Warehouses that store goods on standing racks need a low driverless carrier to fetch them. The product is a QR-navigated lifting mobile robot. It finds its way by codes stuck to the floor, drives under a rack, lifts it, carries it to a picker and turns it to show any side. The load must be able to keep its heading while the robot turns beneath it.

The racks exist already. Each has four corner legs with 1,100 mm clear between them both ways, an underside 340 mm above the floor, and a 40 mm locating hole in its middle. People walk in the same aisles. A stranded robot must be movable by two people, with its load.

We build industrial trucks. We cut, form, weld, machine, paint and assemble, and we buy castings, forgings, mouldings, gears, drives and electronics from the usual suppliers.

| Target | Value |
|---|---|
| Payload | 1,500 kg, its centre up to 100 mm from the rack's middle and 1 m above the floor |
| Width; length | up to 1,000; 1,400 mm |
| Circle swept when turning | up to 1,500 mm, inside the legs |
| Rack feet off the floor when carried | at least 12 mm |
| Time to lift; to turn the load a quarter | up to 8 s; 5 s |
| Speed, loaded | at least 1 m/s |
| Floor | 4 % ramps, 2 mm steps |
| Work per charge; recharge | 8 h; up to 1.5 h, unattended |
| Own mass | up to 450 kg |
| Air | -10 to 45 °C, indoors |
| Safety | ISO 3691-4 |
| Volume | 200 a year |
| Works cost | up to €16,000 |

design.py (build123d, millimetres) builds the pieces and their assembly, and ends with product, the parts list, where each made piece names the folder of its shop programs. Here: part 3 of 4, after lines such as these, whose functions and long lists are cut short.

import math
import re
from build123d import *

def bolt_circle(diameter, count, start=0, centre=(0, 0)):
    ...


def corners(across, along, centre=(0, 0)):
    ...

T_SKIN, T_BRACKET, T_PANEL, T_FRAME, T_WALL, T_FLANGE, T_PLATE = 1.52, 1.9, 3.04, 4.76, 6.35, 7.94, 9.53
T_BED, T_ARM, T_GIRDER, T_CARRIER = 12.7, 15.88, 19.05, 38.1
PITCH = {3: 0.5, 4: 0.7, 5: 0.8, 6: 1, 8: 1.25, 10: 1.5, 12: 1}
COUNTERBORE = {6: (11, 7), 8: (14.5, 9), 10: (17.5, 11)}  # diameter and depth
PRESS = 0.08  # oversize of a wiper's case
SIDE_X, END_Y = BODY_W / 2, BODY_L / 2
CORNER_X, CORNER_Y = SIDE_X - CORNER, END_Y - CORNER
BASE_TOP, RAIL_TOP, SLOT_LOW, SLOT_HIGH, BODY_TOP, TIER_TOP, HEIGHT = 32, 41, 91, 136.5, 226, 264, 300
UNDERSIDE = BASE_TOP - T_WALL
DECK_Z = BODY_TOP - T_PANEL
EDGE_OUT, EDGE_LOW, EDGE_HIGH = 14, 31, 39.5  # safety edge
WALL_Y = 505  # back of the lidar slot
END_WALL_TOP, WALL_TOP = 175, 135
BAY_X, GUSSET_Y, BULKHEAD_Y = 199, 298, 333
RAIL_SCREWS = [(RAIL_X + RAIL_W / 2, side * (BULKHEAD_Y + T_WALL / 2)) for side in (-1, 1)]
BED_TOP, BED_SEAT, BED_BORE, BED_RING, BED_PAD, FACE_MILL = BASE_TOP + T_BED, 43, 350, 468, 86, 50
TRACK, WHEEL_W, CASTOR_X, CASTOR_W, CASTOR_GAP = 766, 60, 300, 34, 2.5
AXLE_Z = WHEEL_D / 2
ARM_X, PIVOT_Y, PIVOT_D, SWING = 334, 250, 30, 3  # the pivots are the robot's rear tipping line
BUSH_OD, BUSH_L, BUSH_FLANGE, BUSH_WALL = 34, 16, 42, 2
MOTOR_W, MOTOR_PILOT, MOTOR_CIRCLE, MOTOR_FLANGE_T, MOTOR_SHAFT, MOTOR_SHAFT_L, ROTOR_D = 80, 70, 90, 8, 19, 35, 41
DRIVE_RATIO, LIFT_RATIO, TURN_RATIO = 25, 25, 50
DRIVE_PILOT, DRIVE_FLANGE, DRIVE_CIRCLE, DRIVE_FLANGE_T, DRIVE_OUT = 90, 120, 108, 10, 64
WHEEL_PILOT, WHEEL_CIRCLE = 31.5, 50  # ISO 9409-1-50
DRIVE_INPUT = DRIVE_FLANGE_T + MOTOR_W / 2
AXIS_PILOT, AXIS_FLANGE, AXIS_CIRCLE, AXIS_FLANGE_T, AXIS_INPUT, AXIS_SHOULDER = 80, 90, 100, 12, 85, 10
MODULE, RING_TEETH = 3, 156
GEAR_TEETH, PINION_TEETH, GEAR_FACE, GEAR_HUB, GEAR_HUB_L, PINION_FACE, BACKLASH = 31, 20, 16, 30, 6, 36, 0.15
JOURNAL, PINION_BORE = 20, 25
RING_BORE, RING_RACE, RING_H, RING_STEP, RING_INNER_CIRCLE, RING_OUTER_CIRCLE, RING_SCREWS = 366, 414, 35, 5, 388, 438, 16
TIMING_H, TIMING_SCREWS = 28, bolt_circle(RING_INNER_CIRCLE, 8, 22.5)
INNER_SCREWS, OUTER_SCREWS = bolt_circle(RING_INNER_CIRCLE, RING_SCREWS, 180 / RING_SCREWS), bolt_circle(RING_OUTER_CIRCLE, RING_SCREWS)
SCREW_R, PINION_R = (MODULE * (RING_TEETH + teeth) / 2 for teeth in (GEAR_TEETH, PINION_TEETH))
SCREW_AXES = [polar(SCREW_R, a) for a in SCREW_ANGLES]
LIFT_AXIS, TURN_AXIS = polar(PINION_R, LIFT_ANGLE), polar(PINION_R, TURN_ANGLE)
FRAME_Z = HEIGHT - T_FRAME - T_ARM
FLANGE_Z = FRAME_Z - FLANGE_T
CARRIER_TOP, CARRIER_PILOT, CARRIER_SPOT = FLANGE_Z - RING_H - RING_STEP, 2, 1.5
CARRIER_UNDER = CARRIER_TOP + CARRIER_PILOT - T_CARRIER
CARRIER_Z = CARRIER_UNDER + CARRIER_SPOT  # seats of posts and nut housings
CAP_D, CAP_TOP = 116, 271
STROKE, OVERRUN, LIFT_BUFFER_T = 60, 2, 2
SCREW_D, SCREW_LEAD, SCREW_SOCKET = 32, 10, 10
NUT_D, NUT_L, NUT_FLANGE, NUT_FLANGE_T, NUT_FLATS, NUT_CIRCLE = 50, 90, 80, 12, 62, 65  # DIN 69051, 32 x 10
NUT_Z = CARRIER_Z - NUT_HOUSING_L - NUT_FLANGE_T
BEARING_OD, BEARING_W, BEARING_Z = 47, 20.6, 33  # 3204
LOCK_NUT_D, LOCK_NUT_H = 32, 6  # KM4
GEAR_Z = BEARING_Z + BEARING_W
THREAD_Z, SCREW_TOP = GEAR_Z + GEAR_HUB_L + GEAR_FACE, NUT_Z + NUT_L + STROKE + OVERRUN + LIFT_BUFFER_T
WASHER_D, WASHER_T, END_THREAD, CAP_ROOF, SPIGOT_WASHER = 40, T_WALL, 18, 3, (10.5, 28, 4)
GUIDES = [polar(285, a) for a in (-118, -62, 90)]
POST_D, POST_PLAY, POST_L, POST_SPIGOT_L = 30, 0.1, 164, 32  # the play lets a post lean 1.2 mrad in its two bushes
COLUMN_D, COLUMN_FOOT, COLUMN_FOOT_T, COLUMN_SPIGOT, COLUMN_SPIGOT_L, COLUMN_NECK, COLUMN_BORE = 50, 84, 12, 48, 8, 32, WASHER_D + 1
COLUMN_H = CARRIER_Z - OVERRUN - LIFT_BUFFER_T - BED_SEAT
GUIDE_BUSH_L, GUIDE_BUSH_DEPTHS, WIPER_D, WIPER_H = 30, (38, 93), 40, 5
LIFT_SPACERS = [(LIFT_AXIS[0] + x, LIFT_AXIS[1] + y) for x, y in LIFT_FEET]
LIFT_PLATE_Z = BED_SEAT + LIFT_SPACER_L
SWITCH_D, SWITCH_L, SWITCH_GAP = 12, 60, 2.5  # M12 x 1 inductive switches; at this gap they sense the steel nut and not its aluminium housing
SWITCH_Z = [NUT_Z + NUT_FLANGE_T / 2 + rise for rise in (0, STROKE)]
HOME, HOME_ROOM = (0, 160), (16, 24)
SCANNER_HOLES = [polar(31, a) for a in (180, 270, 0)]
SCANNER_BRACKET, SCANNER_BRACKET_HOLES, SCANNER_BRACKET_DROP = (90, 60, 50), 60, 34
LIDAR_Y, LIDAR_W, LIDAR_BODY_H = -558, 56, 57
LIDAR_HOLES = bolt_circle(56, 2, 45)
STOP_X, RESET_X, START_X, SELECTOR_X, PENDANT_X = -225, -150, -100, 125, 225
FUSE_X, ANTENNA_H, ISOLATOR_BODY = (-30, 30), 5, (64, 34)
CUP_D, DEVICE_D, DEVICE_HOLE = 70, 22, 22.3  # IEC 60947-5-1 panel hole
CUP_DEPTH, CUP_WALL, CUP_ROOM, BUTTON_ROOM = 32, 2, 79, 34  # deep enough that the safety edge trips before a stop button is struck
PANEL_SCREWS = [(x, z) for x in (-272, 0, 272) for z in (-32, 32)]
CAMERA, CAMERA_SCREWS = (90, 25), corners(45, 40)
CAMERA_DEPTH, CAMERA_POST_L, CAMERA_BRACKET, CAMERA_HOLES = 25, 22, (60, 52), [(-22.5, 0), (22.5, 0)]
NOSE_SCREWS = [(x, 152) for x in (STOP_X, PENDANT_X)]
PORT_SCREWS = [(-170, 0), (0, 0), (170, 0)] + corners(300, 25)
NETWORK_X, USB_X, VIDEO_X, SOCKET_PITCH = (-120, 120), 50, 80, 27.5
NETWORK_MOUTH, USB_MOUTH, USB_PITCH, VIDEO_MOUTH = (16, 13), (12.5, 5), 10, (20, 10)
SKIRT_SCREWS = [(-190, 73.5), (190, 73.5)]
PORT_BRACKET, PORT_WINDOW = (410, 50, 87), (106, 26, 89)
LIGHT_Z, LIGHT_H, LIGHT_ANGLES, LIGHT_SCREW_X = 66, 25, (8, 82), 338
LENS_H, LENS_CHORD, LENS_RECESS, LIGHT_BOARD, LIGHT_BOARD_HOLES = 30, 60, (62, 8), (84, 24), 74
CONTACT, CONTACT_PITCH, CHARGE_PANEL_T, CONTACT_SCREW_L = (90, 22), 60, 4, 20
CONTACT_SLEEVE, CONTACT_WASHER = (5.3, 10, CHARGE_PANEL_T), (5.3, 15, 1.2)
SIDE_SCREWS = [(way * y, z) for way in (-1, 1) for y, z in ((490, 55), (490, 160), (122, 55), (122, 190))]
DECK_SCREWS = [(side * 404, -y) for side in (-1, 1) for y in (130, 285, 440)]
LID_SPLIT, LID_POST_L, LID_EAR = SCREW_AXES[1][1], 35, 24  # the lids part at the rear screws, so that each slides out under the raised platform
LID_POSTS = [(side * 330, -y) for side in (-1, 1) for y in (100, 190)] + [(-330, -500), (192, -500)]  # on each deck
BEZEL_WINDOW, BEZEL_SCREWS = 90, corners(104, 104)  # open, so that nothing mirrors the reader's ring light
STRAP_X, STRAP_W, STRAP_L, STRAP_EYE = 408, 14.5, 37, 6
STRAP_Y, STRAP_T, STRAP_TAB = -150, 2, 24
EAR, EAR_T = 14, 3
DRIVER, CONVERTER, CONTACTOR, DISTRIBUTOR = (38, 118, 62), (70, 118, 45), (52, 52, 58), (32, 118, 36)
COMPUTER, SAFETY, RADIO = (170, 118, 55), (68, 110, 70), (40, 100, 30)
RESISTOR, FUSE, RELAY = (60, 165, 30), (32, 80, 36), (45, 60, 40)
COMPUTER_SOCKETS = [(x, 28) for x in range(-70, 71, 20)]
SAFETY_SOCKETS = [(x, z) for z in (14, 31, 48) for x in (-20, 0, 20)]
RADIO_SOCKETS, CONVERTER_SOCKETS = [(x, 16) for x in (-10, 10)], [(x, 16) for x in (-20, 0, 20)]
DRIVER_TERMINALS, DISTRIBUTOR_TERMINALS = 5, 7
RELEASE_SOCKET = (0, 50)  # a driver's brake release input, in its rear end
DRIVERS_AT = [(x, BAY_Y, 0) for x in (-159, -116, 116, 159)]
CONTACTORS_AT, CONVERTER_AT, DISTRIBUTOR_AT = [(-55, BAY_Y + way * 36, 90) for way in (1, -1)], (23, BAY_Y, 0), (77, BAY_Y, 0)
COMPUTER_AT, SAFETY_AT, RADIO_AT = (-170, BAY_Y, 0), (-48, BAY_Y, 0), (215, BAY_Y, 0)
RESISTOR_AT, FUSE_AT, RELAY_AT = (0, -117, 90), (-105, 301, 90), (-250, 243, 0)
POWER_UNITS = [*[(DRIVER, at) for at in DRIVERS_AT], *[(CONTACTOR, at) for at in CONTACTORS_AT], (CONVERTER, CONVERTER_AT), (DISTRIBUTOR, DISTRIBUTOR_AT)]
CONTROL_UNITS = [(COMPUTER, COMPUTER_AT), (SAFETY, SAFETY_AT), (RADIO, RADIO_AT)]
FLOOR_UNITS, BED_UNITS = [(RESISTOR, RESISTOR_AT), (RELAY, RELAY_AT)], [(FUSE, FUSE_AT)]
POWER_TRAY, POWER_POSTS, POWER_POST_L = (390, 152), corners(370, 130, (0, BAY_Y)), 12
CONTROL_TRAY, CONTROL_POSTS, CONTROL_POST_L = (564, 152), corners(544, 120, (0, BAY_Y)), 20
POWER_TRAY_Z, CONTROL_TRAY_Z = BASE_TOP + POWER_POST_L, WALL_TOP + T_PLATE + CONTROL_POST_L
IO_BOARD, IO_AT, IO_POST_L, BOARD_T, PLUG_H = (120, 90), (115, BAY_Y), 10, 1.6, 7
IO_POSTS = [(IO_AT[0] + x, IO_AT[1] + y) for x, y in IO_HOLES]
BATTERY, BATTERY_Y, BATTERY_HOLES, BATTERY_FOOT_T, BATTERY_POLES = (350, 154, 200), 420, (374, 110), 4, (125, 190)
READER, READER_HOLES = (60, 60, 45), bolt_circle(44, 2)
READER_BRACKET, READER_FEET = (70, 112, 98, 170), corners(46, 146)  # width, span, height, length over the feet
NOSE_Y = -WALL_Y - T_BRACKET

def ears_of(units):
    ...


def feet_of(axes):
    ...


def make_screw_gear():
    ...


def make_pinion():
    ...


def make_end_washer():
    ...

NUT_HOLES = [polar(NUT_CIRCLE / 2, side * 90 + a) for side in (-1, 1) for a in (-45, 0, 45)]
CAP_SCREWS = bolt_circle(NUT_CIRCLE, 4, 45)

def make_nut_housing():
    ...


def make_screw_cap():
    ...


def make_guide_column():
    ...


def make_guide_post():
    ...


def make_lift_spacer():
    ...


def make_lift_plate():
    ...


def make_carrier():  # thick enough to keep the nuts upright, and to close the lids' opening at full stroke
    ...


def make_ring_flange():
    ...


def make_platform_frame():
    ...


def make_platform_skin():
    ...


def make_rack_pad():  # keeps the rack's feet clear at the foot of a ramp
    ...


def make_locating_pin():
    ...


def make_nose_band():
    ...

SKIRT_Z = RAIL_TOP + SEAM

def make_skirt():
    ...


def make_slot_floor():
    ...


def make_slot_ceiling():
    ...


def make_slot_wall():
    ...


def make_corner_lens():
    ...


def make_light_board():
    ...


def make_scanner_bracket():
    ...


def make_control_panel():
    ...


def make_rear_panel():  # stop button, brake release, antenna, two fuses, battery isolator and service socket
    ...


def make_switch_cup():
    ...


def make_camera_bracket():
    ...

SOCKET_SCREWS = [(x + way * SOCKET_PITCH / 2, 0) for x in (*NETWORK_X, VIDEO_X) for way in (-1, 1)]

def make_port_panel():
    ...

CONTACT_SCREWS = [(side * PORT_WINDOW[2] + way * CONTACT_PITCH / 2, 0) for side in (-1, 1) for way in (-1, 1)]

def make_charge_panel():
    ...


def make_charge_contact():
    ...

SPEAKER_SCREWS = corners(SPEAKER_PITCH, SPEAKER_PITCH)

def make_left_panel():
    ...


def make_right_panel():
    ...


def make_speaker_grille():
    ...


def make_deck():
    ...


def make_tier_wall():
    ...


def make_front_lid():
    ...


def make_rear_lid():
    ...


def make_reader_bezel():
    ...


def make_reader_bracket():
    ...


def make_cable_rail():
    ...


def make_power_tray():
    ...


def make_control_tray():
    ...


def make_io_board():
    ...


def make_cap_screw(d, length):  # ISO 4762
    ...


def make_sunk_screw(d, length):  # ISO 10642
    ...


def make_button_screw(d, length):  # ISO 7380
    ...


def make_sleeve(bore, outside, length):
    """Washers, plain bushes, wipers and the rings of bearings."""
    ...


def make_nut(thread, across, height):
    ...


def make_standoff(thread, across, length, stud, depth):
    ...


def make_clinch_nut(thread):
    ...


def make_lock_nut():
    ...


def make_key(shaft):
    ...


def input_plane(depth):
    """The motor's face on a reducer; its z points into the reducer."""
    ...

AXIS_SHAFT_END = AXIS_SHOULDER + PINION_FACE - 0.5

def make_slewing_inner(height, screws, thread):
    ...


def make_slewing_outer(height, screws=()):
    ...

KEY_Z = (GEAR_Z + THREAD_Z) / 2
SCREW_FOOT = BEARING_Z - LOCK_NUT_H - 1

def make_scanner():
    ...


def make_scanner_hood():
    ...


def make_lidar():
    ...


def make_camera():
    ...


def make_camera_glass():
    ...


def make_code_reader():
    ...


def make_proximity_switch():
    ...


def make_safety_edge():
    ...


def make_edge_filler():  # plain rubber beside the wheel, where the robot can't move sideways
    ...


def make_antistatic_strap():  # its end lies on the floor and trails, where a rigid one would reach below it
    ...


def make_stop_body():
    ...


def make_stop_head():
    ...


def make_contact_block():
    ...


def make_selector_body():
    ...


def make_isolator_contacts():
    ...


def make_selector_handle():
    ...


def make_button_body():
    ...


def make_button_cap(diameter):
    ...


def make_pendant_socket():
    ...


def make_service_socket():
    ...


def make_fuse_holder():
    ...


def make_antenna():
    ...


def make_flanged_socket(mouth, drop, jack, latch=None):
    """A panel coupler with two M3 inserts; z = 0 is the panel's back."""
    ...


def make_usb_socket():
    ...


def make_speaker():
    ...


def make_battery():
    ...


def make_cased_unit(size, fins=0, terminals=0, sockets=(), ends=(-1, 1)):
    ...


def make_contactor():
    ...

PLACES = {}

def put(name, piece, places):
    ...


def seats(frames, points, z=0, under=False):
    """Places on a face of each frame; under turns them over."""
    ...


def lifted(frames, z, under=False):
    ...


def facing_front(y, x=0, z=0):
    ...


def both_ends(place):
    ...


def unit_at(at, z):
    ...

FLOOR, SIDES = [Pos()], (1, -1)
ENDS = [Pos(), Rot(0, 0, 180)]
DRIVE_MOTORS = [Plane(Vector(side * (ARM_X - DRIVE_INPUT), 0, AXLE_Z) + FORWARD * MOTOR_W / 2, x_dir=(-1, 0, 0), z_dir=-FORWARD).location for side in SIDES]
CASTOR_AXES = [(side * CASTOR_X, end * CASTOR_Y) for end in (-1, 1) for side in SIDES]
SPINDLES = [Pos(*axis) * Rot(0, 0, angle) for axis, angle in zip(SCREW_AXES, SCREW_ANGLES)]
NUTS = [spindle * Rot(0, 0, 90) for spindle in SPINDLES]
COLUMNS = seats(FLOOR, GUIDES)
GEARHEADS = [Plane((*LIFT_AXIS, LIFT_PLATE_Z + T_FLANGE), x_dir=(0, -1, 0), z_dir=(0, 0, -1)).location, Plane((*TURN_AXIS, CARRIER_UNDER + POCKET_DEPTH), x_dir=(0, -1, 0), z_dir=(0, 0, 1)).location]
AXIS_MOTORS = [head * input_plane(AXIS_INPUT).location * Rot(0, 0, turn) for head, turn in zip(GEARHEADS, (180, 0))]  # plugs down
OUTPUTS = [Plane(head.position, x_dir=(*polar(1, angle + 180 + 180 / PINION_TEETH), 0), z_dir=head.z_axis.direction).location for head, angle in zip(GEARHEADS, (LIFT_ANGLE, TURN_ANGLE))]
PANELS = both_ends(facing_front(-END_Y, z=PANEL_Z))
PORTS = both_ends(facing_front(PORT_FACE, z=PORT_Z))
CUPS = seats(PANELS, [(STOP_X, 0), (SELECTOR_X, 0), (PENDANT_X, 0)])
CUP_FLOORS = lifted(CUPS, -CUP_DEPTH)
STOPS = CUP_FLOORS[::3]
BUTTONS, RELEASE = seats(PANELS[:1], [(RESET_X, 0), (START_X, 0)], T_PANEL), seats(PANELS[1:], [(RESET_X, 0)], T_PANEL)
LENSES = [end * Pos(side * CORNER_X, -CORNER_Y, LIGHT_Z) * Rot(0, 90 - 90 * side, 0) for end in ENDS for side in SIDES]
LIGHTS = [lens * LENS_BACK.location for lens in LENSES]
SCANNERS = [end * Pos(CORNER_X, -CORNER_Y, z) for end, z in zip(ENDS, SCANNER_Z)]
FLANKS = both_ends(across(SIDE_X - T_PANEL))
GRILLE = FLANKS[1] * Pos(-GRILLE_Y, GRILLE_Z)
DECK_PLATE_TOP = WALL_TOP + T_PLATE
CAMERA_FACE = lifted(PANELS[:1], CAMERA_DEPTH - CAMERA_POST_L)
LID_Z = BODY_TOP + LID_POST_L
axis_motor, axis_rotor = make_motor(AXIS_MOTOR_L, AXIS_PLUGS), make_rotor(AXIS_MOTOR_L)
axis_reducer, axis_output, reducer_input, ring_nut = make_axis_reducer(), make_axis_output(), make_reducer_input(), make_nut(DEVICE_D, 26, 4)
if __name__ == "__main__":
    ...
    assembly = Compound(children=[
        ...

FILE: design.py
        *put("Nut housing", make_nut_housing(), lifted(NUTS, NUT_Z + NUT_FLANGE_T)),  # Nut housing
        *put("Nut screw", make_cap_screw(8, 30), seats(NUTS, NUT_HOLES, NUT_Z, True)),  # Nut screw
        *put("Screw gear", make_screw_gear(), lifted(SPINDLES, GEAR_Z)),  # Screw gear
        *put("Key", make_key(JOURNAL), lifted(SPINDLES, KEY_Z)),  # Key
        *put("Pinion key", make_key(PINION_BORE), lifted(OUTPUTS, AXIS_SHOULDER + PINION_FACE / 2)),  # Pinion key
        *put("Lock nut", make_lock_nut(), lifted(SPINDLES, BEARING_Z, True)),  # Lock nut
        *put("End washer", make_end_washer(), lifted(COLUMNS, CARRIER_Z - POST_L, True) + lifted(OUTPUTS, AXIS_SHOULDER + PINION_FACE)),  # End washer
        *put("End screw", make_sunk_screw(8, 20), lifted(PLACES["End washer"], WASHER_T)),  # End screw
        *put("Upper lift buffer", make_sleeve(POST_D + 0.5, WASHER_D, LIFT_BUFFER_T), lifted(COLUMNS, CARRIER_Z - POST_L)),  # Upper lift buffer
        *put("Lower lift buffer", make_sleeve(BUSH_OD, COLUMN_D, LIFT_BUFFER_T), lifted(COLUMNS, CARRIER_Z - OVERRUN, True)),  # Lower lift buffer
        *put("Guide column", make_guide_column(), lifted(COLUMNS, BED_SEAT)),  # Guide column
        *put("Column screw", make_cap_screw(8, 25), seats(FLOOR, feet_of(GUIDES), BED_SEAT + COLUMN_FOOT_T)),  # Column screw
        *put("Guide bush", make_sleeve(POST_D, BUSH_OD, GUIDE_BUSH_L), [place for depth in GUIDE_BUSH_DEPTHS[::-1] for place in lifted(COLUMNS, BED_SEAT + COLUMN_H - depth)]),  # Guide bush
        *put("Wiper", make_sleeve(POST_D - POST_PLAY, WIPER_D + PRESS, WIPER_H), lifted(COLUMNS, BED_SEAT + COLUMN_H - WIPER_H)),  # Wiper
        *put("Lift spacer", make_lift_spacer(), seats(FLOOR, LIFT_SPACERS, BED_SEAT)),  # Lift spacer
        *put("Lift plate", make_lift_plate(), seats(FLOOR, [LIFT_AXIS], LIFT_PLATE_Z)),  # Lift plate
        *put("Lift plate screw", make_cap_screw(6, 55), seats(FLOOR, LIFT_SPACERS, LIFT_PLATE_Z + T_FLANGE)),  # Lift plate screw
        *put("Lift reducer", axis_reducer, GEARHEADS[:1]),  # Lift reducer
        *put("Lift output", axis_output, OUTPUTS[:1]),  # Lift output
        *put("Lift input", reducer_input, AXIS_MOTORS[:1]),  # Lift input
        *put("Lift reducer screw", make_sunk_screw(6, 20), seats(GEARHEADS[:1], bolt_circle(AXIS_CIRCLE, 4, 45), T_FLANGE)),  # Lift reducer screw
        *put("Axis motor", axis_motor, AXIS_MOTORS),  # Axis motor
        *put("Axis rotor", axis_rotor, AXIS_MOTORS),  # Axis rotor
        *put("Pinion", make_pinion(), lifted(OUTPUTS, AXIS_SHOULDER)),  # Pinion
        *put("Proximity switch", make_proximity_switch(), [Pos(0, -SCREW_R - NUT_FLANGE / 2 - SWITCH_GAP, z) * Rot(-90, 0, 0) for z in SWITCH_Z] + seats(FLOOR, [HOME], FRAME_Z - 8 - SWITCH_GAP)),  # Proximity switch
        *put("Switch nut", make_nut(SWITCH_D, 15, 2.5), [facing_front(-BULKHEAD_Y - T_WALL, z=z) for z in SWITCH_Z] + seats(FLOOR, [HOME], CARRIER_TOP + CARRIER_PILOT)),  # Switch nut

        *put("Carrier", make_carrier(), lifted(FLOOR, CARRIER_UNDER)),  # Carrier
        *put("Guide post", make_guide_post(), lifted(COLUMNS, CARRIER_Z)),  # Guide post
        *put("Spigot washer", make_sleeve(*SPIGOT_WASHER), lifted(COLUMNS, CARRIER_TOP) + lifted(FLOOR, FRAME_Z, True)),  # Spigot washer
        *put("Spigot screw", make_cap_screw(10, 25), lifted(PLACES["Spigot washer"], SPIGOT_WASHER[2])),  # Spigot screw
        *put("Screw cap", make_screw_cap(), lifted(NUTS, CARRIER_TOP)),  # Screw cap
        *put("Cap screw", make_cap_screw(8, 80), seats(NUTS, CAP_SCREWS, CAP_TOP - COUNTERBORE[8][1])),  # Cap screw
        *put("Slewing ring inner race", make_slewing_inner(RING_H, INNER_SCREWS, 10), lifted(FLOOR, CARRIER_TOP)),  # Slewing ring inner race
        *put("Slewing ring gear", make_slewing_outer(RING_H, OUTER_SCREWS), lifted(FLOOR, CARRIER_TOP)),  # Slewing ring gear
        *put("Inner race screw", make_cap_screw(10, 40), seats(FLOOR, INNER_SCREWS, CARRIER_TOP + RING_H - COUNTERBORE[10][1])),  # Inner race screw
        *put("Turn reducer", axis_reducer, GEARHEADS[1:]),  # Turn reducer
        *put("Turn output", axis_output, OUTPUTS[1:]),  # Turn output
        *put("Turn input", reducer_input, AXIS_MOTORS[1:]),  # Turn input
        *put("Turn reducer screw", make_sunk_screw(6, 30), seats(FLOOR, bolt_circle(AXIS_CIRCLE, 4, 45, TURN_AXIS), CARRIER_TOP)),  # Turn reducer screw
        *put("Ring flange", make_ring_flange(), lifted(FLOOR, FRAME_Z - T_FLANGE)),  # Ring flange
        *put("Platform frame", make_platform_frame(), lifted(FLOOR, FRAME_Z)),  # Platform frame
        *put("Platform skin", make_platform_skin(), lifted(FLOOR, HEIGHT - T_FRAME)),  # Platform skin
        *put("Rack pad", make_rack_pad(), lifted(FLOOR, HEIGHT)),  # Rack pad
        *put("Locating pin", make_locating_pin(), lifted(FLOOR, HEIGHT)),  # Locating pin
        *put("Home target", make_cap_screw(8, 12), seats(FLOOR, [HOME], FRAME_Z, True)),  # Home target
        *put("Platform screw", make_sunk_screw(10, 35), seats(FLOOR, OUTER_SCREWS, HEIGHT - T_FRAME)),  # Platform screw

        *put("Nose band", make_nose_band(), lifted(ENDS, SLOT_HIGH)),  # Nose band
        *put("Small clinch nut", make_clinch_nut(3), seats(PANELS, PANEL_SCREWS, -T_SKIN, True) + seats(FLOOR, IO_POSTS, CONTROL_TRAY_Z, True)),  # Small clinch nut
        *put("Skirt", make_skirt(), lifted(ENDS, SKIRT_Z)),  # Skirt
        *put("Slot floor", make_slot_floor(), lifted(ENDS, SLOT_LOW - T_SKIN)),  # Slot floor
        *put("Slot ceiling", make_slot_ceiling(), lifted(ENDS, SLOT_HIGH)),  # Slot ceiling
        *put("Slot wall", make_slot_wall(), both_ends(facing_front(-WALL_Y))),  # Slot wall
        *put("Nose screw", make_button_screw(4, 8), seats(both_ends(facing_front(NOSE_Y)), NOSE_SCREWS) + seats(both_ends(facing_front(-END_Y)), SKIRT_SCREWS)),  # Nose screw
        *put("Corner lens", make_corner_lens(), LENSES),  # Corner lens
        *put("Lens screw", make_button_screw(4, 10), seats(both_ends(facing_front(-END_Y)), [(side * LIGHT_SCREW_X, LIGHT_Z) for side in SIDES])),  # Lens screw
        *put("Light board", make_light_board(), lifted(LIGHTS, BOARD_T, True)),  # Light board

        *put("Light board screw", make_button_screw(3, 8), seats(LIGHTS, bolt_circle(LIGHT_BOARD_HOLES, 2), BOARD_T)),  # Light board screw
        *put("Lidar", make_lidar(), seats(ENDS, [(0, LIDAR_Y)], BASE_TOP)),  # Lidar
        *put("Lidar screw", make_sunk_screw(4, 12), seats(PLACES["Lidar"], LIDAR_HOLES, -T_WALL, True)),  # Lidar screw
        *put("Scanner bracket", make_scanner_bracket(), seats(SCANNERS, [(0, CORNER_Y - WALL_Y)])),  # Scanner bracket
        *put("Safety scanner", make_scanner(), SCANNERS),  # Safety scanner
        *put("Safety scanner hood", make_scanner_hood(), SCANNERS),  # Safety scanner hood
        *put("Scanner screw", make_cap_screw(5, 10), seats(SCANNERS, SCANNER_HOLES, -T_PANEL, True)),  # Scanner screw
        *put("Scanner bracket screw", make_cap_screw(5, 10), [bracket * Pos(way * SCANNER_BRACKET_HOLES / 2, T_FRAME, -SCANNER_BRACKET_DROP) * Rot(-90, 0, 0) for bracket in PLACES["Scanner bracket"] for way in SIDES]),  # Scanner bracket screw
        *put("Scanner clinch nut", make_clinch_nut(5), lifted(PLACES["Scanner bracket screw"], -T_FRAME - T_PANEL, True)),  # Scanner clinch nut

        *put("Control panel", make_control_panel(), PANELS[:1]),  # Control panel
        *put("Rear panel", make_rear_panel(), PANELS[1:]),  # Rear panel
        *put("Switch cup", make_switch_cup(), CUPS),  # Switch cup
        *put("Panel screw", make_sunk_screw(3, 8), seats(PANELS, PANEL_SCREWS, T_PANEL)),  # Panel screw
        *put("Stop button body", make_stop_body(), STOPS),  # Stop button body
        *put("Stop button head", make_stop_head(), STOPS),  # Stop button head
        *put("Stop button contacts", make_contact_block(), STOPS),  # Stop button contacts
        *put("Selector body", make_selector_body(), CUP_FLOORS[1:2]),  # Selector body
        *put("Selector handle", make_selector_handle(), CUP_FLOORS[1:2]),  # Selector handle
        *put("Selector contacts", make_contact_block(), CUP_FLOORS[1:2]),  # Selector contacts
        *put("Pendant socket", make_pendant_socket(), CUP_FLOORS[2:3]),  # Pendant socket
        *put("Isolator body", make_selector_body(), CUP_FLOORS[4:5]),  # Isolator body
        *put("Isolator handle", make_selector_handle(), CUP_FLOORS[4:5]),  # Isolator handle
        *put("Isolator contacts", make_isolator_contacts(), CUP_FLOORS[4:5]),  # Isolator contacts
        *put("Service socket", make_service_socket(), CUP_FLOORS[5:]),  # Service socket
        *put("Antenna", make_antenna(), seats(PANELS[1:], [(START_X, 0)], T_PANEL)),  # Antenna
        *put("Control fuse", make_fuse_holder(), seats(PANELS[1:], [(FUSE_X[0], 0)], T_PANEL)),  # Control fuse
        *put("Service fuse", make_fuse_holder(), seats(PANELS[1:], [(FUSE_X[1], 0)], T_PANEL)),  # Service fuse
        *put("Device nut", ring_nut, lifted(CUP_FLOORS, -CUP_WALL, True) + lifted(PLACES["Antenna"] + PLACES["Control fuse"] + PLACES["Service fuse"], -T_PANEL, True)),  # Device nut
        *put("Button body", make_button_body(), BUTTONS),  # Button body
        *put("Reset button lamp", make_sleeve(15, 19.5, 6), lifted(BUTTONS[:1], -4)),  # Reset button lamp
        *put("Start button lamp", make_sleeve(15, 19.5, 6), lifted(BUTTONS[1:], -4)),  # Start button lamp
        *put("Button cap", make_button_cap(14.9), BUTTONS),  # Button cap
        *put("Release button body", make_button_body(), RELEASE),  # Release button body
        *put("Release button cap", make_button_cap(19.4), RELEASE),  # Release button cap
        *put("Button nut", make_nut(DEVICE_D, 26, 2.5), lifted(BUTTONS + RELEASE, -T_PANEL, True)),  # Button nut
        *put("Depth camera", make_camera(), CAMERA_FACE),  # Depth camera
        *put("Depth camera window", make_camera_glass(), CAMERA_FACE),  # Depth camera window
        *put("Camera bracket", make_camera_bracket(), lifted(CAMERA_FACE, -CAMERA_DEPTH, True)),  # Camera bracket
        *put("Camera post", make_nut(4, 7, CAMERA_POST_L), seats(PANELS[:1], CAMERA_SCREWS, 0, True)),  # Camera post
        *put("Camera post screw", make_button_screw(4, 8), seats(PLACES["Camera bracket"], CAMERA_SCREWS, T_BRACKET)),  # Camera post screw
        *put("Camera screw", make_button_screw(3, 6), seats(PLACES["Camera bracket"], CAMERA_HOLES, T_BRACKET)),  # Camera screw
        *put("Camera bracket screw", make_sunk_screw(4, 8), seats(PANELS[:1], CAMERA_SCREWS, T_PANEL)),  # Camera bracket screw
        *put("Port panel", make_port_panel(), PORTS[:1]),  # Port panel
        *put("Network socket", make_flanged_socket(NETWORK_MOUTH, -1, (12, 7), (6, 5)), seats(PORTS[:1], [(x, 0) for x in NETWORK_X])),  # Network socket
        *put("Video socket", make_flanged_socket(VIDEO_MOUTH, 0, (14, 4.6)), seats(PORTS[:1], [(VIDEO_X, 0)])),  # Video socket
        *put("USB socket", make_usb_socket(), seats(PORTS[:1], [(USB_X, 0)])),  # USB socket
        *put("Socket screw", make_button_screw(3, 6), seats(PORTS[:1], SOCKET_SCREWS, T_SKIN)),  # Socket screw
        *put("Port screw", make_button_screw(4, 8), seats(PORTS[:1], PORT_SCREWS[3:], T_SKIN)),  # Port screw
        *put("Port panel screw", make_button_screw(4, 8), seats(PORTS[:1], PORT_SCREWS[:3], T_SKIN)),  # Port panel screw
        *put("Charge panel screw", make_button_screw(4, 10), seats(PORTS[1:], PORT_SCREWS[:3], CHARGE_PANEL_T)),  # Charge panel screw
        *put("Charge panel", make_charge_panel(), PORTS[1:]),  # Charge panel
        *put("Charge contact", make_charge_contact(), seats(PORTS[1:], [(side * PORT_WINDOW[2], 0) for side in (-1, 1)], CHARGE_PANEL_T)),  # Charge contact
        *put("Contact screw", make_sunk_screw(5, CONTACT_SCREW_L), seats(PORTS[1:], CONTACT_SCREWS, CHARGE_PANEL_T + T_FRAME)),  # Contact screw
        *put("Contact sleeve", make_sleeve(*CONTACT_SLEEVE), seats(PORTS[1:], CONTACT_SCREWS)),  # Contact sleeve
        *put("Contact washer", make_sleeve(*CONTACT_WASHER), seats(PORTS[1:], CONTACT_SCREWS, 0, True)),  # Contact washer
        *put("Contact nut", make_nut(5, 8, 4.7), lifted(PLACES["Contact washer"], CONTACT_WASHER[2])),  # Contact nut

        *put("Right panel", make_right_panel(), FLANKS[:1]),  # Right panel
        *put("Left panel", make_left_panel(), FLANKS[1:]),  # Left panel
        *put("Cover screw", make_sunk_screw(4, 8), seats(FLANKS, SIDE_SCREWS, T_PANEL) + seats(ENDS, DECK_SCREWS, BODY_TOP)),  # Cover screw
        *put("Speaker grille", make_speaker_grille(), lifted([GRILLE], T_PANEL)),  # Speaker grille
        *put("Loudspeaker", make_speaker(), [GRILLE]),  # Loudspeaker
        *put("Speaker screw", make_sunk_screw(3, 12), seats([GRILLE], SPEAKER_SCREWS, 2 * T_PANEL)),  # Speaker screw
        *put("Deck", make_deck(), lifted(ENDS, DECK_Z)),  # Deck
        *put("Tier wall", make_tier_wall(), lifted(ENDS, BODY_TOP)),  # Tier wall
        *put("Lid post", make_nut(4, 7, LID_POST_L), seats(ENDS, LID_POSTS, BODY_TOP)),  # Lid post
        *put("Lid post screw", make_button_screw(4, 8), seats(ENDS, LID_POSTS, DECK_Z, True)),  # Lid post screw
        *put("Front lid", make_front_lid(), lifted(FLOOR, LID_Z)),  # Front lid
        *put("Rear lid", make_rear_lid(), lifted(FLOOR, LID_Z)),  # Rear lid
        *put("Lid screw", make_sunk_screw(4, 8), seats(ENDS, LID_POSTS, LID_Z + T_PANEL)),  # Lid screw
        *put("Safety edge", make_safety_edge(), lifted(ENDS, EDGE_LOW)),  # Safety edge
        *put("Edge filler", make_edge_filler(), seats(ENDS, [(SIDE_X, 0)], EDGE_LOW)),  # Edge filler
        *put("Antistatic strap", make_antistatic_strap(), seats(FLOOR, [(STRAP_X, STRAP_Y)], UNDERSIDE)),  # Antistatic strap
        *put("Strap screw", make_button_screw(5, 10), seats(FLOOR, [(STRAP_X, STRAP_Y + STRAP_TAB / 2)], UNDERSIDE - STRAP_T, True)),  # Strap screw

        *put("Reader bezel", make_reader_bezel(), lifted(FLOOR, UNDERSIDE - T_PLATE)),  # Reader bezel
        *put("Bezel screw", make_sunk_screw(5, 16), seats(FLOOR, BEZEL_SCREWS, UNDERSIDE - T_PLATE, True)),  # Bezel screw
        *put("Reader bracket", make_reader_bracket(), lifted(FLOOR, BASE_TOP)),  # Reader bracket
        *put("Code reader", make_code_reader(), lifted(FLOOR, BASE_TOP + READER_BRACKET[2])),  # Code reader
        *put("Reader screw", make_cap_screw(4, 10), seats(PLACES["Code reader"], READER_HOLES, T_PANEL)),  # Reader screw
        *put("Cable rail", make_cable_rail(), lifted(ENDS, WALL_TOP)),  # Cable rail
        *put("Rail screw", make_button_screw(3, 8), seats(ENDS, RAIL_SCREWS, WALL_TOP + T_BRACKET)),  # Rail screw
        *put("Power tray post", make_standoff(5, 8, POWER_POST_L, 6, 8), seats(FLOOR, POWER_POSTS, BASE_TOP)),  # Power tray post
        *put("Control tray post", make_standoff(5, 8, CONTROL_POST_L, 8, 8), seats(FLOOR, CONTROL_POSTS, DECK_PLATE_TOP)),  # Control tray post
        *put("Power tray", make_power_tray(), lifted(FLOOR, POWER_TRAY_Z)),  # Power tray
        *put("Control tray", make_control_tray(), lifted(FLOOR, CONTROL_TRAY_Z)),  # Control tray
        *put("Tray clinch nut", make_clinch_nut(4), seats(FLOOR, ears_of(POWER_UNITS), POWER_TRAY_Z, True) + seats(FLOOR, ears_of(CONTROL_UNITS), CONTROL_TRAY_Z, True)),  # Tray clinch nut
        *put("Tray screw", make_cap_screw(5, 10), seats(FLOOR, READER_FEET, BASE_TOP + T_PANEL) + seats(FLOOR, POWER_POSTS, POWER_TRAY_Z + T_PANEL) + seats(FLOOR, CONTROL_POSTS, CONTROL_TRAY_Z + T_PANEL)),  # Tray screw
        *put("Servo driver", make_cased_unit(DRIVER, terminals=DRIVER_TERMINALS, sockets=[RELEASE_SOCKET], ends=[1]), [unit_at(at, POWER_TRAY_Z + T_PANEL) for at in DRIVERS_AT]),  # Servo driver
        *put("Main contactor", make_contactor(), [unit_at(at, POWER_TRAY_Z + T_PANEL) for at in CONTACTORS_AT]),  # Main contactor
        *put("Converter", make_cased_unit(CONVERTER, fins=6, sockets=CONVERTER_SOCKETS), [unit_at(CONVERTER_AT, POWER_TRAY_Z + T_PANEL)]),  # Converter
        *put("Distributor", make_cased_unit(DISTRIBUTOR, terminals=DISTRIBUTOR_TERMINALS), [unit_at(DISTRIBUTOR_AT, POWER_TRAY_Z + T_PANEL)]),  # Distributor
        *put("Navigation computer", make_cased_unit(COMPUTER, fins=14, sockets=COMPUTER_SOCKETS), [unit_at(COMPUTER_AT, CONTROL_TRAY_Z + T_PANEL)]),  # Navigation computer
        *put("Safety controller", make_cased_unit(SAFETY, sockets=SAFETY_SOCKETS), [unit_at(SAFETY_AT, CONTROL_TRAY_Z + T_PANEL)]),  # Safety controller
        *put("Radio", make_cased_unit(RADIO, sockets=RADIO_SOCKETS), [unit_at(RADIO_AT, CONTROL_TRAY_Z + T_PANEL)]),  # Radio
        *put("Braking resistor", make_cased_unit(RESISTOR, fins=4), [unit_at(RESISTOR_AT, BASE_TOP)]),  # Braking resistor
        *put("Main fuse", make_cased_unit(FUSE, terminals=2), [unit_at(FUSE_AT, BED_TOP)]),  # Main fuse
        *put("Charge contactor", make_cased_unit(RELAY, terminals=3), [unit_at(RELAY_AT, BASE_TOP)]),  # Charge contactor
        *put("Unit screw", make_cap_screw(4, 10), [place for units, z in ((FLOOR_UNITS, BASE_TOP), (BED_UNITS, BED_TOP), (POWER_UNITS, POWER_TRAY_Z + T_PANEL), (CONTROL_UNITS, CONTROL_TRAY_Z + T_PANEL)) for place in seats(FLOOR, ears_of(units), z + EAR_T)]),  # Unit screw
        *put("Board post", make_standoff(3, 5.5, IO_POST_L, 6, 6), seats(FLOOR, IO_POSTS, CONTROL_TRAY_Z + T_PANEL)),  # Board post
        *put("IO board", make_io_board(), seats(FLOOR, [IO_AT], CONTROL_TRAY_Z + T_PANEL + IO_POST_L)),  # IO board
        *put("Board screw", make_button_screw(3, 6), lifted(PLACES["Board post"], IO_POST_L + BOARD_T)),  # Board screw
        *put("Battery", make_battery(), seats(FLOOR, [(0, BATTERY_Y)], BASE_TOP)),  # Battery
        *put("Battery screw", make_cap_screw(6, 10), seats(PLACES["Battery"], corners(*BATTERY_HOLES), BATTERY_FOOT_T)),  # Battery screw
    ])

    def of(name, first=1, last=None):
        """Names of the copies of a piece: all, one, or first to last."""
        return [f"{name}-{k}" for k in range(first, (last or len(PLACES[name])) + 1)]

    def nth(name, k, each=1):
        """The k-th set of copies, counted from 0."""
        return of(name, k * each + 1, (k + 1) * each)

    def place_of(copy):
        name, _, k = copy.rpartition("-")
        return PLACES[name][int(k) - 1]

    def axis_of(copy, sign=1):
        return tuple(round(sign * v, 6) + 0.0 for v in place_of(copy).z_axis.direction)

    def made(name, material, finish):
        return {name: {"folder": name.lower().replace(" ", "_"), "material": material, "finish": finish}}

    def bought(name, what, finish=None, grams=None, material=None, threads=None):
        entry = {"bought": what, "finish": finish, "grams": grams, "material": material, "threads": threads}
        return {name: {key: value for key, value in entry.items() if value}}

    def thread(d, z0, z1, points=((0, 0),), male=False, pitch=None):
        return [{"male": male, "d": d, "pitch": pitch or PITCH[d], "from": [*p, z0], "to": [*p, z1]} for p in points]

    def motor_threads(depth):
        plane = input_plane(depth)
        return [{"male": False, "d": 6, "pitch": 1, "from": list(plane.from_local_coords((*p, 0))), "to": list(plane.from_local_coords((*p, 14)))} for p in bolt_circle(MOTOR_CIRCLE, 4, 45)]

    S235, S355, DC01, SHEET_ALU, BAR_ALU = "mild steel S235", "structural steel S355", "steel DC01", "aluminium 5052-H32", "aluminium 6061-T6"
    TURQUOISE, BLACK, SLATE, ZINC = "#11f8ca paint", "#252525 paint", "#4b5657 paint", "zinc steel"
    MADE = [
        (S355, BLACK, "Base plate", "Lift bed", "Castor deck", "Rocker arm", "Rocker hub", "Castor pad"),
        (S235, BLACK, "Bumper rail", "Side frame", "End wall", "Bulkhead", "Bay wall", "Gusset", "Port bracket"),
        (S355, SLATE, "Ring flange", "Platform frame", "Platform skin", "Rack pad"),
        (S355, ZINC, "Lift plate"),
        ("steel C45", "blackened steel", "Bearing housing"),
        ("free-cutting steel 11SMnPb30", ZINC, "Lift spacer"),
        ("alloy steel 42CrMo4", "blackened steel", "Pivot pin", "End washer"),
        ("hardened shaft steel", "steel", "Guide post"),
        ("case-hardening steel 16MnCr5", "steel", "Screw gear", "Pinion"),
        ("steel C45", "nickel", "Locating pin"),
        (BAR_ALU, "aluminium", "Nut housing", "Screw cap", "Guide column", "Carrier", "Girder", "Rocker bracket"),
        (DC01, TURQUOISE, "Nose band", "Skirt", "Slot floor", "Slot ceiling", "Slot wall"),
        (SHEET_ALU, TURQUOISE, "Left panel", "Right panel", "Deck", "Tier wall", "Front lid", "Rear lid"),
        (SHEET_ALU, BLACK, "Control panel", "Rear panel"),
        (BAR_ALU, BLACK, "Switch cup"),
        (SHEET_ALU, "aluminium", "Speaker grille", "Power tray", "Control tray"),
        (SHEET_ALU, "#3b3b3b paint", "Reader bezel"),
        (DC01, ZINC, "Scanner bracket", "Camera bracket", "Reader bracket", "Cable rail"),
        (DC01, "#646464 paint", "Port panel"),
        ("acetal (POM)", "black plastic", "Charge panel"),
        ("brass C260", "brass", "Charge contact"),
        ("acrylic", "#51f9fc plastic", "Corner lens"),
        ("FR4", "green", "IO board"),
        ("FR4", "white", "Light board"),
    ]
    SCREWS = {
        "ISO4762 M4x10": ("Reader screw",), "ISO4762 M5x10": ("Scanner screw", "Scanner bracket screw", "Tray screw"), "ISO4762 M5x16": ("Pivot screw",),
        "ISO4762 M6x10": ("Battery screw",), "ISO4762 M6x20": ("Motor screw", "Housing screw"), "ISO4762 M6x25": ("Drive reducer screw", "Wheel screw"), "ISO4762 M6x55": ("Lift plate screw",),
        "ISO4762 M8x12": ("Home target",), "ISO4762 M8x25": ("Column screw", "Bracket screw"), "ISO4762 M8x30": ("Nut screw", "Timing ring screw"), "ISO4762 M8x80": ("Cap screw",),
        "ISO4762 M10x16": ("Castor screw",), "ISO4762 M10x25": ("Spigot screw",), "ISO4762 M10x40": ("Inner race screw",),
        "ISO10642 M3x12": ("Speaker screw",), "ISO10642 M4x8": ("Cover screw", "Lid screw"), "ISO10642 M4x12": ("Lidar screw",), "ISO10642 M5x16": ("Bezel screw",), "ISO10642 M5x20": ("Contact screw",),
        "ISO10642 M6x20": ("Lift reducer screw",), "ISO10642 M6x30": ("Turn reducer screw",), "ISO10642 M8x20": ("End screw",), "ISO10642 M8x40": ("Girder screw",), "ISO10642 M10x35": ("Platform screw",),
        "ISO7380 M3x6": ("Camera screw", "Board screw"), "ISO7380 M3x8": ("Rail screw",), "ISO7380 M4x8": ("Camera post screw", "Lid post screw"), "ISO7380 M5x10": ("Strap screw", "Clip screw"), "ISO4032 M5": ("Contact nut",),
    }
    DRIVE_MOTOR = "servo motor 48 V 1000 W, 3.2 N m, 3000 rpm, 80 flange, absolute encoder, safety encoder, spring brake 4 N m"
    AXIS_MOTOR = "servo motor 48 V 750 W, 2.4 N m, 3000 rpm, 80 flange, absolute encoder, spring brake 4 N m"
    DRIVE_REDUCER = f"right-angle planetary wheel reducer 90, {DRIVE_RATIO}:1, flange output on taper roller bearings, 7 kN radial, sealed"
    LIFT_REDUCER, TURN_REDUCER = (f"right-angle planetary reducer 90, {ratio}:1, keyed 25 shaft, 160 N m, 480 N m at an emergency stop, sealed" for ratio in (LIFT_RATIO, TURN_RATIO))
    WHEEL, CASTOR = "polyurethane drive wheel 200 x 60, 900 kg", "twin-wheel swivel castor 100 x 34, polyurethane, sealed bearings, 700 kg"
    RING, TIMING_RING = (f"four-point ball slewing ring 366 x 474 x {height + RING_STEP}, 156 outer teeth, module 3, sealed" for height in (RING_H, TIMING_H))
    BEARING, BALL_SCREW = "double-row angular contact ball bearing 3204-2RS, 20 x 47 x 20.6", f"ball screw and nut 32 x 10, thread {SCREW_TOP - THREAD_Z:.0f} long, ends machined, 33 kN"
    SCANNER, CAMERA_UNIT = "safety laser scanner 24 V 4 W, 275 degrees, 3 m protective field", "stereo depth camera 5 V 2 W, USB, 90 x 25 x 25"
    STOP, SELECTOR = "emergency stop button 22 mm, 40 mm head, twist release, 2 NC", "on-off rotary power switch for a 22 hole, stay-put, 24 V 3 A"
    BUTTON, RELEASE_BUTTON = "ring-lit stainless push-button switch for a 22 hole, 24 V 2 A", "momentary stainless push-button switch for a 22 hole, 60 V 2 A"
    ISOLATOR = "rotary battery isolator switch for a 22 hole, stay-put, 80 V 100 A"
    ALU, STEEL, PA = "aluminium", "steel", "pa6"
    BOUGHT = [
        bought("Panel screw", "ISO10642 M3x8 with thread lock", "blackened steel"),
        bought("Camera bracket screw", "ISO10642 M4x8 with thread lock", "blackened steel"),
        bought("Nose screw", "ISO7380 M4x8 with thread lock", ZINC),
        bought("Port screw", "ISO7380 M4x8 with thread lock", ZINC),
        bought("Port panel screw", "ISO7380 M4x8 with thread lock", "blackened steel"),
        bought("Bracket dowel", "ISO2338 8x24"),
        bought("Socket screw", "ISO7380 M3x6 with nylon patch", ZINC),
        bought("Lens screw", "ISO7380 M4x10 with nylon patch", ZINC),
        bought("Light board screw", "ISO7380 M3x8 with nylon patch", ZINC),
        bought("Unit screw", "ISO4762 M4x10 with nylon patch", ZINC),
        bought("Charge panel screw", "ISO7380 M4x10 with nylon patch", ZINC),
        bought("Small clinch nut", "CLINCH M3"),
        bought("Tray clinch nut", "CLINCH M4"),
        bought("Scanner clinch nut", "CLINCH M5"),
        *[bought(name, f"hex spacer M4, {length} long, 7 across flats, threaded through", ZINC, grams, STEEL, thread(4, 0, length)) for name, length, grams in (("Camera post", CAMERA_POST_L, 5), ("Lid post", LID_POST_L, 9))],
        bought("Contact sleeve", "plain brass spacer 5.3 x 10 x 4", "brass", 2, "brass"),
        bought("Contact washer", "large brass washer DIN 9021, 5.3 x 15 x 1.2", "brass", 1.6, "brass"),
        *[bought(name, f"rubber grommet for a 34 mm hole, 34 x 30, {wall} mm panel", "black rubber", grams, "rubber EPDM") for name, wall, grams in (("Wall grommet", 5, 3), ("Deck grommet", 10, 4))],
        bought("Cable clip", "plastic-dipped steel P-clip for a 20 mm loom, 12 wide, M5", "black plastic", 4, STEEL),
        bought("Edge filler", "rubber bumper profile 14 x 8.5, self-adhesive, cut to length", "black rubber", 24, "rubber EPDM"),
        bought("Spigot washer", "hardened clamping washer DIN 6340, 10.5 x 28 x 4", "blackened steel", 16, "steel C45"),
        bought("Pivot bush", "flanged composite bush 30 x 34 x 16, flange 42", "tin-plated steel", 31, "mild steel strip with sintered bronze and PTFE lining"),
        bought("Guide bush", "wrapped composite bush 30 x 34 x 30", "tin-plated steel", 45, "mild steel strip with sintered bronze and PTFE lining"),
        bought("Wiper", "metal-cased rod wiper 30 x 40 x 5", "black rubber", 9, STEEL),
        bought("Upper lift buffer", "self-adhesive polyurethane buffer ring 30.5 x 40 x 2", "black rubber", 1.3, "TPU"),
        bought("Lower lift buffer", "self-adhesive polyurethane buffer ring 34 x 50 x 2", "black rubber", 2.5, "TPU"),
        bought("Rocker buffer", "polyurethane buffer bush 40 x 50 x 16, 93 shore a", "black rubber", 14, "TPU"),
        bought("Circlip", "bore circlip DIN 472 47 x 1.75, groove 49.5 x 1.85", "blackened spring steel", 7, "spring steel"),
        bought("Key", "round-ended shaft key 6 x 6, 20 long", "bright steel", 5, "steel C45"),
        bought("Pinion key", "round-ended shaft key 8 x 7, 32 long", "bright steel", 13, "steel C45"),
        bought("Lock nut", "self-locking shaft nut KM4, M20 x 1", STEEL, 20, STEEL, thread(JOURNAL, 0, LOCK_NUT_H, pitch=1)),
        bought("Bearing outer ring", BEARING, STEEL, 90, "bearing steel 100Cr6"),
        bought("Bearing inner ring", BEARING, STEEL, 70, "bearing steel 100Cr6"),
        bought("Ball screw", BALL_SCREW, STEEL, 1200, STEEL, thread(JOURNAL, SCREW_FOOT, BEARING_Z + 2, male=True, pitch=1)),
        bought("Ball nut", BALL_SCREW, STEEL, 950, STEEL),
        bought("Timing ring inner race", TIMING_RING, "blackened steel", 5800, "alloy steel 42CrMo4"),
        bought("Timing ring gear", TIMING_RING, "#59656a steel", 7400, "alloy steel 42CrMo4"),
        bought("Slewing ring inner race", RING, "blackened steel", 7200, "alloy steel 42CrMo4"),
        bought("Slewing ring gear", RING, "#59656a steel", 9200, "alloy steel 42CrMo4", thread(10, RING_STEP + RING_H, RING_STEP, OUTER_SCREWS)),
        bought("Drive motor", DRIVE_MOTOR, "black paint", 2900, ALU),
        bought("Drive rotor", DRIVE_MOTOR, STEEL, 900, STEEL),
        bought("Axis motor", AXIS_MOTOR, "black paint", 2400, ALU),
        bought("Axis rotor", AXIS_MOTOR, STEEL, 750, STEEL),
        bought("Drive reducer", DRIVE_REDUCER, ALU, 3000, STEEL, thread(6, 0, -DRIVE_FLANGE_T, bolt_circle(DRIVE_CIRCLE, 8, 22.5)) + motor_threads(DRIVE_INPUT)),
        bought("Drive output", DRIVE_REDUCER, STEEL, 1700, STEEL, thread(6, DRIVE_OUT, DRIVE_OUT - 16, bolt_circle(WHEEL_CIRCLE, 8))),
        bought("Drive input", DRIVE_REDUCER, STEEL, 250, STEEL),
        *[entry for axis, unit in (("Lift", LIFT_REDUCER), ("Turn", TURN_REDUCER)) for entry in (
            bought(f"{axis} reducer", unit, ALU, 2800, STEEL, thread(6, 0, -AXIS_FLANGE_T, bolt_circle(AXIS_CIRCLE, 4, 45)) + motor_threads(AXIS_INPUT)),
            bought(f"{axis} output", unit, STEEL, 900, STEEL, thread(8, AXIS_SHAFT_END, AXIS_SHAFT_END - END_THREAD)),
            bought(f"{axis} input", unit, STEEL, 250, STEEL))],
        bought("Wheel hub", WHEEL, "dark grey paint", 3350, "cast iron"),
        bought("Tyre", WHEEL, "#8a1703 plastic", 590, "polyurethane 93 shore a"),
        bought("Castor plate", CASTOR, ZINC, 1100, STEEL),
        bought("Castor fork", CASTOR, ZINC, 1400, STEEL),
        bought("Castor wheel", CASTOR, "#b5773a plastic", 600, "polyurethane 95 shore a on aluminium"),
        bought("Safety scanner", SCANNER, "black paint", 520, ALU, thread(5, 0, 9, SCANNER_HOLES)),
        bought("Safety scanner hood", SCANNER, "#2d2d2f plastic", 150, "PC"),
        bought("Lidar", "obstacle lidar 24 V 2 W, 270 degrees, Ethernet", "#373d41 plastic", 190, ALU, thread(4, 0, 9, LIDAR_HOLES)),
        bought("Depth camera", CAMERA_UNIT, ALU, 66, ALU, thread(3, -CAMERA_DEPTH, 6 - CAMERA_DEPTH, CAMERA_HOLES)),
        bought("Depth camera window", CAMERA_UNIT, "#444455 plastic", 6, "glass"),
        bought("Code reader", "QR code reading camera 24 V 4 W with ring light, Ethernet", "dark blue paint", 220, ALU, thread(4, 0, -9, READER_HOLES)),
        bought("Proximity switch", "inductive safety proximity switch M12 x 1, 24 V PNP, 4 mm", "nickel", 28, "brass", thread(SWITCH_D, 0, 12 - SWITCH_L, male=True)),
        bought("Switch nut", "hex lock nut M12x1, 15 across flats, 2.5 high", "nickel", 2, "brass", thread(SWITCH_D, 0, 2.5)),
        bought("Safety edge", "pressure-sensitive safety edge 14 x 8.5, self-adhesive, 8.2 kohm", "black rubber", 200, "rubber EPDM"),
        bought("Antistatic strap", "antistatic ground strap 14.5 x 2, copper braid", "#9f6e31 paint", 10, "copper"),
        bought("Stop button body", STOP, "black plastic", 14, PA, thread(DEVICE_D, -0.5, -13, male=True, pitch=1.5)),
        bought("Stop button head", STOP, "#c80808 plastic", 14, PA),
        bought("Stop button contacts", STOP, "grey plastic", 28, PA),
        bought("Selector body", SELECTOR, "black plastic", 12, PA, thread(DEVICE_D, -0.5, -13, male=True, pitch=1.5)),
        bought("Selector handle", SELECTOR, "black plastic", 7, PA),
        bought("Selector contacts", SELECTOR, "grey plastic", 31, PA),
        bought("Pendant socket", "circular panel socket M22, 10 pins, 30 V 2 A", "black plastic", 18, PA, thread(DEVICE_D, -0.5, -18, male=True, pitch=1.5)),
        bought("Isolator body", ISOLATOR, "black plastic", 12, PA, thread(DEVICE_D, -0.5, -13, male=True, pitch=1.5)),
        bought("Isolator handle", ISOLATOR, "#c80808 plastic", 7, PA),
        bought("Isolator contacts", ISOLATOR, "grey plastic", 190, PA),
        bought("Service socket", "touch-proof two-pole power socket M22, 80 V 30 A", "black plastic", 30, PA, thread(DEVICE_D, -0.5, -24, male=True, pitch=1.5)),
        *[bought(name, f"panel fuse holder M22 with fuse 10 x 38, {amps} A 80 V", "black plastic", 32, PA, thread(DEVICE_D, -0.5, -18, male=True, pitch=1.5)) for name, amps in (("Control fuse", 10), ("Service fuse", 30))],
        bought("Antenna", "WiFi disc antenna 44, M22 stud", "black plastic", 20, "ABS", thread(DEVICE_D, -0.5, -14, male=True, pitch=1.5)),
        bought("Device nut", "hex lock nut M22x1.5, 26 across flats, 4 high", "grey plastic", 3, PA, thread(DEVICE_D, 0, 4, pitch=1.5)),
        bought("Button body", BUTTON, "stainless steel", 26, "stainless steel 304", thread(DEVICE_D, 0, -16, male=True, pitch=1)),
        bought("Reset button lamp", BUTTON, "#e6e04a plastic", 1, "PC"),
        bought("Start button lamp", BUTTON, "#3fc8d8 plastic", 1, "PC"),
        bought("Button cap", BUTTON, "white plastic", 3, "PC"),
        bought("Release button body", RELEASE_BUTTON, "stainless steel", 26, "stainless steel 304", thread(DEVICE_D, 0, -16, male=True, pitch=1)),
        bought("Release button cap", RELEASE_BUTTON, "stainless steel", 5, "stainless steel 304"),
        bought("Button nut", "hex lock nut M22x1, 26 across flats, 2.5 high", "nickel", 5, "brass", thread(DEVICE_D, 0, 2.5, pitch=1)),
        bought("Network socket", "RJ45 panel coupler, two M3 inserts", "light grey plastic", 12, PA, thread(3, 0, -6, bolt_circle(SOCKET_PITCH, 2))),
        bought("Video socket", "HDMI panel coupler, two M3 inserts", "light grey plastic", 12, PA, thread(3, 0, -6, bolt_circle(SOCKET_PITCH, 2))),
        bought("USB socket", "double USB-A panel coupler, snap-in", "light grey plastic", 12, PA),
        bought("Loudspeaker", "full-range loudspeaker 52 x 52 x 32, 8 ohm, 5 W, M3 inserts", "black paint", 105, STEEL, thread(3, 0, -5, SPEAKER_SCREWS)),
        bought("Battery", "lithium iron phosphate battery 51.2 V 50 Ah, 100 A peak, with protection, 500 W heating films fed by the charger, thermal cut-outs, thermistors and RS485", "#2b4a7a paint", 26500, STEEL),
        bought("Servo driver", "servo driver 48 V, 30 A, 70 A peak, CANopen, 24 V logic supply, precharge, safe torque off, 24 V brake output with separate release input, 50 A braking chopper", "dark grey paint", 560, ALU),
        bought("Main contactor", "DC contactor 100 A, 24 V coil, mirror contact", "black plastic", 260, PA),
        bought("Converter", "DC converter 48 V to 24 V 240 W, fused, with remote on", ALU, 520, ALU),
        bought("Distributor", "two-pole fused distribution block 80 V, 100 A in, five ways out", "grey plastic", 180, PA),
        bought("Navigation computer", "fanless navigation computer 24 V 35 W with inertial unit, Ethernet switch, CAN, RS485 and audio", ALU, 1500, ALU),
        bought("Safety controller", "two-channel safety controller 24 V 5 W with speed and direction monitor for two encoders", "yellow plastic", 350, "PC"),
        bought("Radio", "WiFi and 5G client 24 V 5 W, outside antenna", "dark grey paint", 180, ALU),
        bought("Braking resistor", "aluminium-housed braking resistor 1.2 ohm 200 W, 3 kW for 2 s", ALU, 520, ALU),
        bought("Main fuse", "bolt-down fuse 100 A 80 V in covered holder", "black plastic", 110, PA),
        bought("Charge contactor", "DC relay 80 A, 24 V coil", "black plastic", 140, PA),
        *[bought(name, f"brass mounting pillar M{d}, {length} long, {flats} across flats, with stud", "brass", grams, "brass", thread(d, 0, -stud, male=True) + thread(d, length, length - depth))
          for name, d, flats, length, stud, depth, grams in (("Power tray post", 5, 8, POWER_POST_L, 6, 8, 5), ("Control tray post", 5, 8, CONTROL_POST_L, 8, 8, 9), ("Board post", 3, 5.5, IO_POST_L, 6, 6, 2))],
    ]
    pieces = {}
    for entry in [made(name, material, finish) for material, finish, *names in MADE for name in names] + [bought(name, f"{size} with thread lock") for size, names in SCREWS.items() for name in names] + BOUGHT:
        pieces.update(entry)
    pieces["Bulkhead"]["threads"] = thread(SWITCH_D, 0, T_WALL, [(0, z) for z in SWITCH_Z])
    pieces["Carrier"]["threads"] = thread(SWITCH_D, HOME_ROOM[1], T_CARRIER, [HOME])

    # What moves as one, and the joints between
    X, Z = [1, 0, 0], [0, 0, 1]
    bodies, joints, couples, stops = {"chassis": ["Base plate-1"]}, [], [], []

    def joint(name, on, copies, at, axis, kind="hinge", **more):
        bodies[name] = copies
        joints.append({"name": name, "type": kind, "on": on, "moves": name, "at": list(at), "axis": list(axis), **more})

    def couple(follows, drive, ratio, follower, driver, **more):
        couples.append({"follows": follows, "drive": drive, "ratio": ratio, "between": [follower, driver], **more})

    HANDS = ("right", "left")
    for k, (hand, side) in enumerate(zip(HANDS, SIDES)):
        rocker = [c for name, each in (("Rocker arm", 1), ("Rocker hub", 1), ("Rocker buffer", 1), ("Castor pad", 1), ("Drive reducer", 1), ("Drive motor", 1), ("Drive reducer screw", 8), ("Motor screw", 4)) for c in nth(name, k, each)]
        rocker += nth("Pivot bush", k) + nth("Pivot bush", k + 2) + nth("Castor plate", k + 2) + nth("Castor screw", k + 2, 4)
        joint(f"{hand} rocker", "chassis", rocker, (side * ARM_X, PIVOT_Y, AXLE_Z), X, range=[-SWING, SWING], holds_by="load")
        stops += [{"joint": f"{hand} rocker", "at": way * SWING, "between": [f"Rocker buffer-{k + 1}", f"Pivot pin-{k + 3}"]} for way in (1, -1)]
        joint(f"{hand} wheel", f"{hand} rocker", nth("Drive output", k) + nth("Wheel hub", k) + nth("Tyre", k) + nth("Wheel screw", k, 8), (side * TRACK / 2, 0, AXLE_Z), X)
        joint(f"{hand} rotor", f"{hand} rocker", nth("Drive rotor", k) + nth("Drive input", k), DRIVE_MOTORS[k].position, axis_of(f"Drive motor-{k + 1}"))
        couple(f"{hand} rotor", f"{hand} wheel", side * DRIVE_RATIO, f"Drive input-{k + 1}", f"Drive output-{k + 1}", unit=True)
    wheels = [[f"{hand} wheel", f"Tyre-{k + 1}"] for k, hand in enumerate(HANDS)]

    for k, (x, y) in enumerate(CASTOR_AXES):
        name = f"{'front' if y < 0 else 'rear'} {HANDS[k % 2]} castor"
        joint(name, "chassis" if y < 0 else f"{HANDS[k % 2]} rocker", nth("Castor fork", k), (x, y, WALL_TOP - 15), Z)
        for twin in (1, 2):
            joint(f"{name} wheel {twin}", name, nth("Castor wheel", 2 * k + twin - 1), PLACES["Castor wheel"][2 * k + twin - 1].position, X)
            wheels.append([f"{name} wheel {twin}", f"Castor wheel-{2 * k + twin}"])

    carrier = [c for name in ("Carrier", "Guide post", "Upper lift buffer", "Ball nut", "Nut housing", "Nut screw", "Screw cap", "Cap screw", "Slewing ring inner race", "Inner race screw", "Turn reducer", "Turn reducer screw") for c in of(name)]
    carrier += [c for name in ("Spigot washer", "Spigot screw", "End washer", "End screw") for c in of(name, 1, 3)] + nth("Motor screw", 3, 4) + ["Axis motor-2", "Proximity switch-3", "Switch nut-3"]
    joint("lift", "chassis", carrier, (0, 0, CARRIER_Z), Z, "slide", range=[-OVERRUN, STROKE + OVERRUN])  # the stroke, and a little to each buffer
    stops += [{"joint": "lift", "at": -OVERRUN, "between": ["Carrier-1", "Lower lift buffer-1"]}, {"joint": "lift", "at": STROKE + OVERRUN, "between": ["Upper lift buffer-1", "Guide column-1"]}]
    for k, axis in enumerate(SCREW_AXES):
        joint(f"screw {k + 1}", "chassis", [f"{name}-{k + 1}" for name in ("Ball screw", "Screw gear", "Key", "Lock nut", "Bearing inner ring")], (*axis, GEAR_Z), Z)
    joint("timing ring", "chassis", ["Timing ring gear-1"], (0, 0, GEAR_Z), Z)
    couple("screw 1", "lift", -360 / SCREW_LEAD, "Ball screw-1", "Ball nut-1", unit=True)
    couple("timing ring", "screw 1", -GEAR_TEETH / RING_TEETH, "Timing ring gear-1", "Screw gear-1")
    for k in (2, 3):
        couple(f"screw {k}", "timing ring", -RING_TEETH / GEAR_TEETH, f"Screw gear-{k}", "Timing ring gear-1")
    platform = [c for name in ("Ring flange", "Platform frame", "Platform skin", "Rack pad", "Locating pin", "Home target", "Platform screw") for c in of(name)]
    joint("turntable", "lift", ["Slewing ring gear-1"] + platform + ["Spigot washer-4", "Spigot screw-4"], (0, 0, FLANGE_Z), Z)
    for k, (axis, on, ring, ratio) in enumerate((("Lift", "chassis", "timing ring", LIFT_RATIO), ("Turn", "lift", "turntable", TURN_RATIO))):
        pinion, rotor = f"{axis.lower()} pinion", f"{axis.lower()} rotor"
        joint(pinion, on, [f"{axis} output-1", f"Pinion-{k + 1}", f"Pinion key-{k + 1}", f"End washer-{k + 4}", f"End screw-{k + 4}"], PLACES["Pinion"][k].position, Z)
        joint(rotor, on, [f"Axis rotor-{k + 1}", f"{axis} input-1"], AXIS_MOTORS[k].position, (0, 1, 0))
        couple(pinion, ring, -RING_TEETH / PINION_TEETH, f"Pinion-{k + 1}", bodies[ring][0])
        couple(rotor, pinion, ratio, f"{axis} input-1", f"{axis} output-1", unit=True)
    for name, moving, fixed, kind, travel in (("front stop", "Stop button head-1", "Stop button body-1", "slide", 5), ("rear stop", "Stop button head-2", "Stop button body-2", "slide", 5),
                                              ("reset", "Button cap-1", "Button body-1", "slide", 3), ("start", "Button cap-2", "Button body-2", "slide", 3), ("power switch", "Selector handle-1", "Selector body-1", "hinge", 90),
                                              ("brake release", "Release button cap-1", "Release button body-1", "slide", 3), ("isolator", "Isolator handle-1", "Isolator body-1", "hinge", 90)):
        joint(name, "chassis", [moving], place_of(moving).position, axis_of(moving, -1), kind, range=[0, travel], holds_by=[moving, fixed])

    # Welds are MIG fillets on the chassis, rockers and platform, and TIG stitches on the covers.
    # Wrapped bushes come 0.045 to 0.085 over their H7 bores and clinch nuts upset their sheet; both are drawn at the hole's size, and the USB coupler without its latches
    def welds(*pairs):
        return [[a, b, "weld"] for a, others in pairs for b in others]

    joins = welds(("Base plate-1", [c for name in ("Lift bed", "Bumper rail", "Side frame", "End wall", "Bulkhead", "Bay wall", "Gusset", "Port bracket") for c in of(name)]),
                  ("Platform frame-1", ["Platform skin-1", "Ring flange-1"]), ("Platform skin-1", ["Rack pad-1"]), ("Control panel-1", of("Switch cup", 1, 3)), ("Rear panel-1", of("Switch cup", 4)),
                  ("Castor deck-1", ["Bay wall-2", "Gusset-1", "End wall-1", "Side frame-1"]), ("Castor deck-2", ["Bay wall-1", "Gusset-4", "End wall-1", "Side frame-2"]),
                  *[(f"Bay wall-{wall}", [f"Gusset-{gusset}"]) for wall, gusset in ((1, 4), (2, 1), (3, 2), (4, 3))])
